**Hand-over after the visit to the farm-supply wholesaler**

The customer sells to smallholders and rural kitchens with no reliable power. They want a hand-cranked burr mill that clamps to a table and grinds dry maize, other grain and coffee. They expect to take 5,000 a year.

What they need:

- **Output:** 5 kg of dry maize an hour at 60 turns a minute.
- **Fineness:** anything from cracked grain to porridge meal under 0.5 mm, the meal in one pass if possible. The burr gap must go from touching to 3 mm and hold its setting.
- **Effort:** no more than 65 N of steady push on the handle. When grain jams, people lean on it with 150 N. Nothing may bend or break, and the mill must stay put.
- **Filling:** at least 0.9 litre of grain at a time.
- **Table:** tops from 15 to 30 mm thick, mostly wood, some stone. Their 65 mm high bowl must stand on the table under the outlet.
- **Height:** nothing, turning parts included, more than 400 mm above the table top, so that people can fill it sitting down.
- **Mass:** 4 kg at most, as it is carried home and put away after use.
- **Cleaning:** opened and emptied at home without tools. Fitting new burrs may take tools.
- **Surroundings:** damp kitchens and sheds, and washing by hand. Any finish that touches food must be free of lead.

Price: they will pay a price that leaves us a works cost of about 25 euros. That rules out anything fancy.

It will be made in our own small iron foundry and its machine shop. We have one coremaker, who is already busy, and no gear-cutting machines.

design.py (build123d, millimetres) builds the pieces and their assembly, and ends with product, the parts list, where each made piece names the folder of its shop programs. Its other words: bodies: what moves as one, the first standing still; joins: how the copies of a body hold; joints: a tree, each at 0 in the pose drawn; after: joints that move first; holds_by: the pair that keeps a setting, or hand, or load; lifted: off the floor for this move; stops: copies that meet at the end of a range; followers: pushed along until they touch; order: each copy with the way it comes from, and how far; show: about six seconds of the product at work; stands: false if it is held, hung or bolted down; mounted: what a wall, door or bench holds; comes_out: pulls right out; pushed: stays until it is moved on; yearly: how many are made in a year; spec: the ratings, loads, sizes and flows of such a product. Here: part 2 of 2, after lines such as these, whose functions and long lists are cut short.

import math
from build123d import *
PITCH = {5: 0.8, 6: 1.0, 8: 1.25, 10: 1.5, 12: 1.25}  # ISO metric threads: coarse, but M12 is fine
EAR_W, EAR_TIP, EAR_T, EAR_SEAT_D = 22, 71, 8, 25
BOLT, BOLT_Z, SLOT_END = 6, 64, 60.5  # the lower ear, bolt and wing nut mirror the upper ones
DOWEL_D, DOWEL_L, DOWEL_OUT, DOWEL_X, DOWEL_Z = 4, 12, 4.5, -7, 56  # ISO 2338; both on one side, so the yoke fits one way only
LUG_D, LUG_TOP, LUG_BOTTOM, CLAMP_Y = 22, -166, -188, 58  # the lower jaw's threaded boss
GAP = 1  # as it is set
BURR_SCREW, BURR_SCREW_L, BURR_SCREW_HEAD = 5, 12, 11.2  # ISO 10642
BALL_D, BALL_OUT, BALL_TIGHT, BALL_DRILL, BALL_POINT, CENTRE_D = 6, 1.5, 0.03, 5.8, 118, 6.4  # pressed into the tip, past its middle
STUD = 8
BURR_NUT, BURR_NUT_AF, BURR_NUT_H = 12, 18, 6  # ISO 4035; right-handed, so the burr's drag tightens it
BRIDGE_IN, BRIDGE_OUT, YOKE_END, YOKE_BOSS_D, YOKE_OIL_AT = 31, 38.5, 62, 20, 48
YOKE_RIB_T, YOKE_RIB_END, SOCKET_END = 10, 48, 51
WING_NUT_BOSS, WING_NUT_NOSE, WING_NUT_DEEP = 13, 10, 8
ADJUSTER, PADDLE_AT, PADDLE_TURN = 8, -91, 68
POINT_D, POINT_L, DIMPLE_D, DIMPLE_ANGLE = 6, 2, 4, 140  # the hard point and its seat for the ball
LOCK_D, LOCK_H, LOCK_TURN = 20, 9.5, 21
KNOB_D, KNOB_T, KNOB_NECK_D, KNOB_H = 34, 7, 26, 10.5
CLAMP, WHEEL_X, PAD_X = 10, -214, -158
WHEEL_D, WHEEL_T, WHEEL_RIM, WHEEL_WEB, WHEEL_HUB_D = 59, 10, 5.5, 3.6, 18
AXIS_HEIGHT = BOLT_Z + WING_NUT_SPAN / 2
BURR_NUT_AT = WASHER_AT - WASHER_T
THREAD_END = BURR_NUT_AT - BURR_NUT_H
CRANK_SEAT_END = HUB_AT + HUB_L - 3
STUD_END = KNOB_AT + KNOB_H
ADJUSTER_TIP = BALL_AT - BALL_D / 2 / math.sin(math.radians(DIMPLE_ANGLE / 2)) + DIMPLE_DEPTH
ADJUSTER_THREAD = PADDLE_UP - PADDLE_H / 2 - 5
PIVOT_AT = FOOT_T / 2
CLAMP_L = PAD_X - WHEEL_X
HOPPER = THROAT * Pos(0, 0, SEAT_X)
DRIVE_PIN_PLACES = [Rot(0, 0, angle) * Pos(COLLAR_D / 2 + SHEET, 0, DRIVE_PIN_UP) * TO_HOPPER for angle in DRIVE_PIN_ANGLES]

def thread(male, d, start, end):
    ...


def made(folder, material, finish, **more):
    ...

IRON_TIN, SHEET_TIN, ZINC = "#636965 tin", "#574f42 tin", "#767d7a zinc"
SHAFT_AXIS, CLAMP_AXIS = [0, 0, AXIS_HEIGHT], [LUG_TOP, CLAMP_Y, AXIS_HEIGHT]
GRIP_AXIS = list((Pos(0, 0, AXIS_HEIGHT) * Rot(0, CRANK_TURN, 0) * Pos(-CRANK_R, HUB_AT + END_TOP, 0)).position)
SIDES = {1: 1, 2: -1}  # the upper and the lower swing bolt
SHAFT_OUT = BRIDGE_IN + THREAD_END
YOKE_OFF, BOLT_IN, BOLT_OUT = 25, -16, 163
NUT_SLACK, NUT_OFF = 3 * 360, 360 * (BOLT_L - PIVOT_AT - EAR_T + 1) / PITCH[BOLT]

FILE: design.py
SET_SHUT, SET_OUT = -360 * GAP / PITCH[ADJUSTER], 360 * ADJUSTER_THREAD / PITCH[ADJUSTER]
LOCK_OFF = 360 * (ADJUSTER_THREAD - ADJUSTER_TIP - YOKE_END - LOCK_H) / PITCH[ADJUSTER]  # where the thumbscrew's thread runs out
CLAMP_OPEN, CLAMP_SHUT = 360 * (LUG_TOP - PAD_X) / PITCH[CLAMP], 360 * (LUG_BOTTOM - WHEEL_X - WHEEL_T) / PITCH[CLAMP]

product = {
    "name": "Hand-crank burr mill",
    "yearly": 5000,
    # The cast iron is EN-GJL-250, the ductile iron EN-GJS-500-7.
    "pieces": {
        "Body": made("body", "ductile iron", IRON_TIN, threads=[thread(False, CLAMP, [LUG_BOTTOM, CLAMP_Y, 0], [LUG_TOP, CLAMP_Y, 0])]),
        "Hopper": made("hopper", "steel DC01", SHEET_TIN),
        "Fixed burr": made("fixed_burr", "cast iron", IRON_TIN),
        "Running burr": made("running_burr", "cast iron", IRON_TIN),
        "Auger shaft": made("auger_shaft", "ductile iron", IRON_TIN, threads=[thread(True, STUD, [0, 0, CRANK_SEAT_END + 2], [0, 0, STUD_END]),
                                                                              thread(True, BURR_NUT, [0, 0, THREAD_END], [0, 0, BURR_NUT_AT + 1.5])]),
        "Yoke": made("yoke", "ductile iron", IRON_TIN, threads=[thread(False, ADJUSTER, [0, SOCKET_END, 0], [0, YOKE_END, 0])]),
        "Swing bolt": made("swing_bolt", "cold-heading steel C10C", ZINC),
        "Thumbscrew": made("thumbscrew", "steel C45", IRON_TIN, threads=[thread(True, ADJUSTER, [0, 0, POINT_L], [0, 0, ADJUSTER_THREAD])]),
        "Lock nut": made("lock_nut", "ductile iron", IRON_TIN, threads=[thread(False, ADJUSTER, [0, 0, 0], [0, 0, LOCK_H])]),
        "Crank": made("crank", "ductile iron", IRON_TIN),
        "Crank nut": made("crank_nut", "cast iron", IRON_TIN, threads=[thread(False, STUD, [0, 0, 0], [0, 0, KNOB_H])]),
        "Grip": made("grip", "beech", "#7d4622 varnish"),
        "Ferrule": made("ferrule", "steel DC01", "blackened steel", set=True),
        "Grip pin": made("grip_pin", "cold-heading steel C10C", "blackened steel", set=True),
        "Clamp screw": made("clamp_screw", "cold-heading steel C10C", "blackened steel", set=True, threads=[thread(True, CLAMP, [0, 0, WHEEL_T], [0, 0, CLAMP_L])]),
        "Handwheel": made("handwheel", "cast iron", IRON_TIN),
        "Clamp pad": made("clamp_pad", "steel C45", "blackened steel"),
        "Hopper rivet": {"bought": "grooved pin 3 x 6, round head, steel, ISO 8746", "material": "mild steel", "finish": SHEET_TIN, "grams": 0.5},
        "Burr screw": {"bought": f"ISO10642 M{BURR_SCREW}x{BURR_SCREW_L}", "finish": "stainless steel"},  # with a locking patch on the thread
        "Burr washer": {"bought": f"ISO7089 M{BURR_NUT}", "finish": "stainless steel"},
        "Crank washer": {"bought": f"DIN137 M{STUD}", "finish": ZINC},
        "Burr nut": {"bought": f"ISO4035 M{BURR_NUT}x{PITCH[BURR_NUT]}", "finish": "stainless steel"},
        "Thrust ball": {"bought": f"BALL {BALL_D}", "finish": "stainless steel"},  # hardened 440C; it turns with the shaft, on the thumbscrew's hard point
        "Yoke dowel": {"bought": f"ISO2338 {DOWEL_D}x{DOWEL_L}", "finish": "stainless steel"},
        "Pivot pin": {"bought": "slotted spring pin ISO 8752 4 x 20, heavy duty, 11.24 kN", "material": "spring steel", "finish": "oiled spring steel", "grams": 1.2},
        "Wing nut": {"bought": "wing nut M6, German form, span 33, steel", "material": "mild steel", "finish": ZINC, "grams": 8.9,
                     "threads": [thread(False, BOLT, [0, 0, 0], [0, 0, WING_NUT_DEEP])]},
    },
    "bodies": {
        "frame": ["Body-1"],
        "shaft": ["Auger shaft-1", "Running burr-1", "Burr washer-1", "Burr nut-1", "Thrust ball-1", "Crank-1", "Crank washer-1", "Crank nut-1", "Grip pin-1"],
        "grip": ["Grip-1", "Ferrule-1"],
        "yoke": ["Yoke-1", "Pivot pin-1", "Pivot pin-2"],
        **{f"bolt {k}": [f"Swing bolt-{k}"] for k in SIDES},
        **{f"nut {k}": [f"Wing nut-{k}"] for k in SIDES},
        "thumbscrew": ["Thumbscrew-1"],
        "lock nut": ["Lock nut-1"],
        "clamp screw": ["Clamp screw-1", "Handwheel-1"],
        "pad": ["Clamp pad-1"],
    },
    "joins": [["Hopper rivet-1", "Body-1", "press"], ["Hopper rivet-2", "Body-1", "press"], ["Pivot pin-1", "Yoke-1", "press"], ["Pivot pin-2", "Yoke-1", "press"],
              ["Yoke dowel-1", "Body-1", "press"], ["Yoke dowel-2", "Body-1", "press"], ["Thrust ball-1", "Auger shaft-1", "press"],
              ["Ferrule-1", "Grip-1", "crimp"], ["Grip pin-1", "Crank-1", "stake"], ["Clamp screw-1", "Handwheel-1", "stake"]],
    "joints": [
        {"name": "crank", "type": "turn-slide", "on": "frame", "moves": "shaft", "at": SHAFT_AXIS, "axis": [0, -1, 0], "range": {"slide": [-GAP, SHAFT_OUT]}, "holds_by": "load", "lifted": True},
        {"name": "grip", "type": "hinge", "on": "shaft", "moves": "grip", "at": GRIP_AXIS, "axis": [0, 1, 0]},
        # For cleaning, the wing nuts are slackened, the bolts swung out and the yoke drawn off the shaft.
        {"name": "yoke", "type": "slide", "on": "frame", "moves": "yoke", "at": SHAFT_AXIS, "axis": [0, -1, 0], "range": [0, YOKE_OFF], "comes_out": True, "lifted": True,
         "after": {"nut 1": NUT_SLACK, "nut 2": NUT_SLACK, "bolt 1": 90, "bolt 2": 90}, "holds_by": ["Wing nut-1", "Body-1"]},
        *[{"name": f"bolt {k}", "type": "hinge", "on": "yoke", "moves": f"bolt {k}", "at": [0, -PIVOT_AT, AXIS_HEIGHT + side * BOLT_Z], "axis": [side, 0, 0],
           "range": [BOLT_IN, BOLT_OUT], "after": {f"nut {k}": NUT_SLACK}, "holds_by": [f"Wing nut-{k}", "Body-1"], "lifted": True} for k, side in SIDES.items()],
        *[{"name": f"nut {k}", "type": "screw", "on": f"bolt {k}", "moves": f"nut {k}", "at": [0, EAR_T, AXIS_HEIGHT + side * BOLT_Z], "axis": [0, 1, 0],
           "pitch": PITCH[BOLT], "range": [0, NUT_OFF], "comes_out": True} for k, side in SIDES.items()],
        {"name": "gap", "type": "screw", "on": "yoke", "moves": "thumbscrew", "at": SHAFT_AXIS, "axis": [0, -1, 0], "pitch": PITCH[ADJUSTER],
         "range": [SET_SHUT, SET_OUT], "after": {"lock": 360}, "holds_by": ["Lock nut-1", "Yoke-1"], "comes_out": True},
        {"name": "lock", "type": "screw", "on": "thumbscrew", "moves": "lock nut", "at": SHAFT_AXIS, "axis": [0, -1, 0], "pitch": PITCH[ADJUSTER], "range": [0, LOCK_OFF]},
        {"name": "clamp", "type": "screw", "on": "frame", "moves": "clamp screw", "at": CLAMP_AXIS, "axis": [1, 0, 0], "pitch": PITCH[CLAMP], "range": [CLAMP_OPEN, CLAMP_SHUT]},
        {"name": "pad", "type": "hinge", "on": "clamp screw", "moves": "pad", "at": CLAMP_AXIS, "axis": [1, 0, 0]},
    ],
    # The thumbscrew closes the gap; the grain between the burrs opens it again, and keeps all play taken up.
    "followers": [{"joint": "crank.slide", "between": ["Thrust ball-1", "Thumbscrew-1"], "pushed": True}],

    "stops": [{"joint": "crank.slide", "at": -GAP, "between": ["Running burr-1", "Fixed burr-1"]},
              {"joint": "crank.slide", "at": SHAFT_OUT, "between": ["Burr nut-1", "Yoke-1"]},
              {"joint": "yoke", "at": 0, "between": ["Yoke-1", "Body-1"]},
              *[{"joint": f"nut {k}", "at": 0, "between": [f"Wing nut-{k}", "Body-1"]} for k in SIDES],
              {"joint": "lock", "at": 0, "between": ["Lock nut-1", "Yoke-1"]},
              {"joint": "clamp", "at": CLAMP_OPEN, "between": ["Clamp pad-1", "Body-1"]},
              {"joint": "clamp", "at": CLAMP_SHUT, "between": ["Handwheel-1", "Body-1"]}],

    "order": [
        {"put": ["Body-1"]},
        {"put": ["Yoke dowel-1", "Yoke dowel-2"], "from": [0, -1, 0], "travel": 15},
        {"group": "clamp screw", "steps": [{"put": ["Handwheel-1"]}, {"put": ["Clamp screw-1"], "from": [1, 0, 0], "travel": 20}]},
        {"put": ["@clamp screw"], "from": [-1, 0, 0], "travel": 45},
        {"put": ["Clamp pad-1"], "path": [[10, 0, 0], [0, -60, 0]]},
        {"put": ["Hopper-1"], "from": [1, 0, 0], "travel": 20},
        *[{"put": [f"Hopper rivet-{k}"], "from": list(Plane(HOPPER * place).z_dir), "travel": 12} for k, place in enumerate(DRIVE_PIN_PLACES, 1)],
        {"put": ["Fixed burr-1"], "from": [0, -1, 0], "travel": 30},
        {"put": ["Burr screw-1", "Burr screw-2", "Burr screw-3"], "from": [0, -1, 0], "travel": 30},
        {"group": "rotor", "steps": [
            {"put": ["Auger shaft-1"]},
            {"put": ["Thrust ball-1"], "from": [0, -1, 0], "travel": 10},
            {"put": ["Running burr-1"], "from": [0, -1, 0], "travel": 45},
            {"put": ["Burr washer-1"], "from": [0, -1, 0], "travel": 35},
            {"put": ["Burr nut-1"], "from": [0, -1, 0], "travel": 30}]},
        {"put": ["@rotor"], "from": [0, -1, 0], "travel": 130},
        {"group": "yoke", "steps": [
            {"put": ["Yoke-1"]},
            {"put": ["Swing bolt-1", "Swing bolt-2"], "from": [0, 1, 0], "travel": 15},
            {"put": ["Pivot pin-1", "Pivot pin-2"], "from": [1, 0, 0], "travel": 30},
            {"group": "adjuster", "steps": [{"put": ["Thumbscrew-1"]}, {"put": ["Lock nut-1"], "from": [0, 1, 0], "travel": 35}]},
            {"put": ["@adjuster"], "from": [0, -1, 0], "travel": 20}]},
        {"put": ["@yoke"], "from": [0, -1, 0], "travel": 65},
        {"put": ["Wing nut-1", "Wing nut-2"], "from": [0, 1, 0], "travel": 20},
        {"group": "crank", "steps": [
            {"put": ["Crank-1"]},
            {"group": "grip", "steps": [{"put": ["Grip-1"]}, {"put": ["Ferrule-1"], "from": [0, -1, 0], "travel": 12}]},
            {"put": ["@grip"], "from": [0, 1, 0], "travel": 10},
            {"put": ["Grip pin-1"], "from": [0, 1, 0], "travel": 105}]},
        {"put": ["@crank"], "from": [0, 1, 0], "travel": 35},
        {"put": ["Crank washer-1"], "from": [0, 1, 0], "travel": 15},
        {"put": ["Crank nut-1"], "from": [0, 1, 0], "travel": 15},
    ],
    "show": [{"move": {"clamp": 1800}, "seconds": 1.5}, {"move": {"lock": 360}, "seconds": 0.5}, {"move": {"gap": -180}, "seconds": 0.5},
             {"move": {"lock": 180}, "seconds": 0.5}, {"move": {"crank.turn": 1080}, "seconds": 3, "steady": True}],
    "stands": False,
    "mounted": ["Body-1"],
    "spec": {
        "loads": [{"joint": "crank.turn", "newton_metres": 11}, {"on": "Grip-1", "newtons": 150, "way": [0, 0, 1]},
                  {"on": "Running burr-1", "newtons": 500, "way": [0, -1, 0]}, {"on": "Clamp pad-1", "newtons": 2500, "way": [-1, 0, 0]}],
        "size": [440, 300, None],
        "grams": 3500,
    },
}
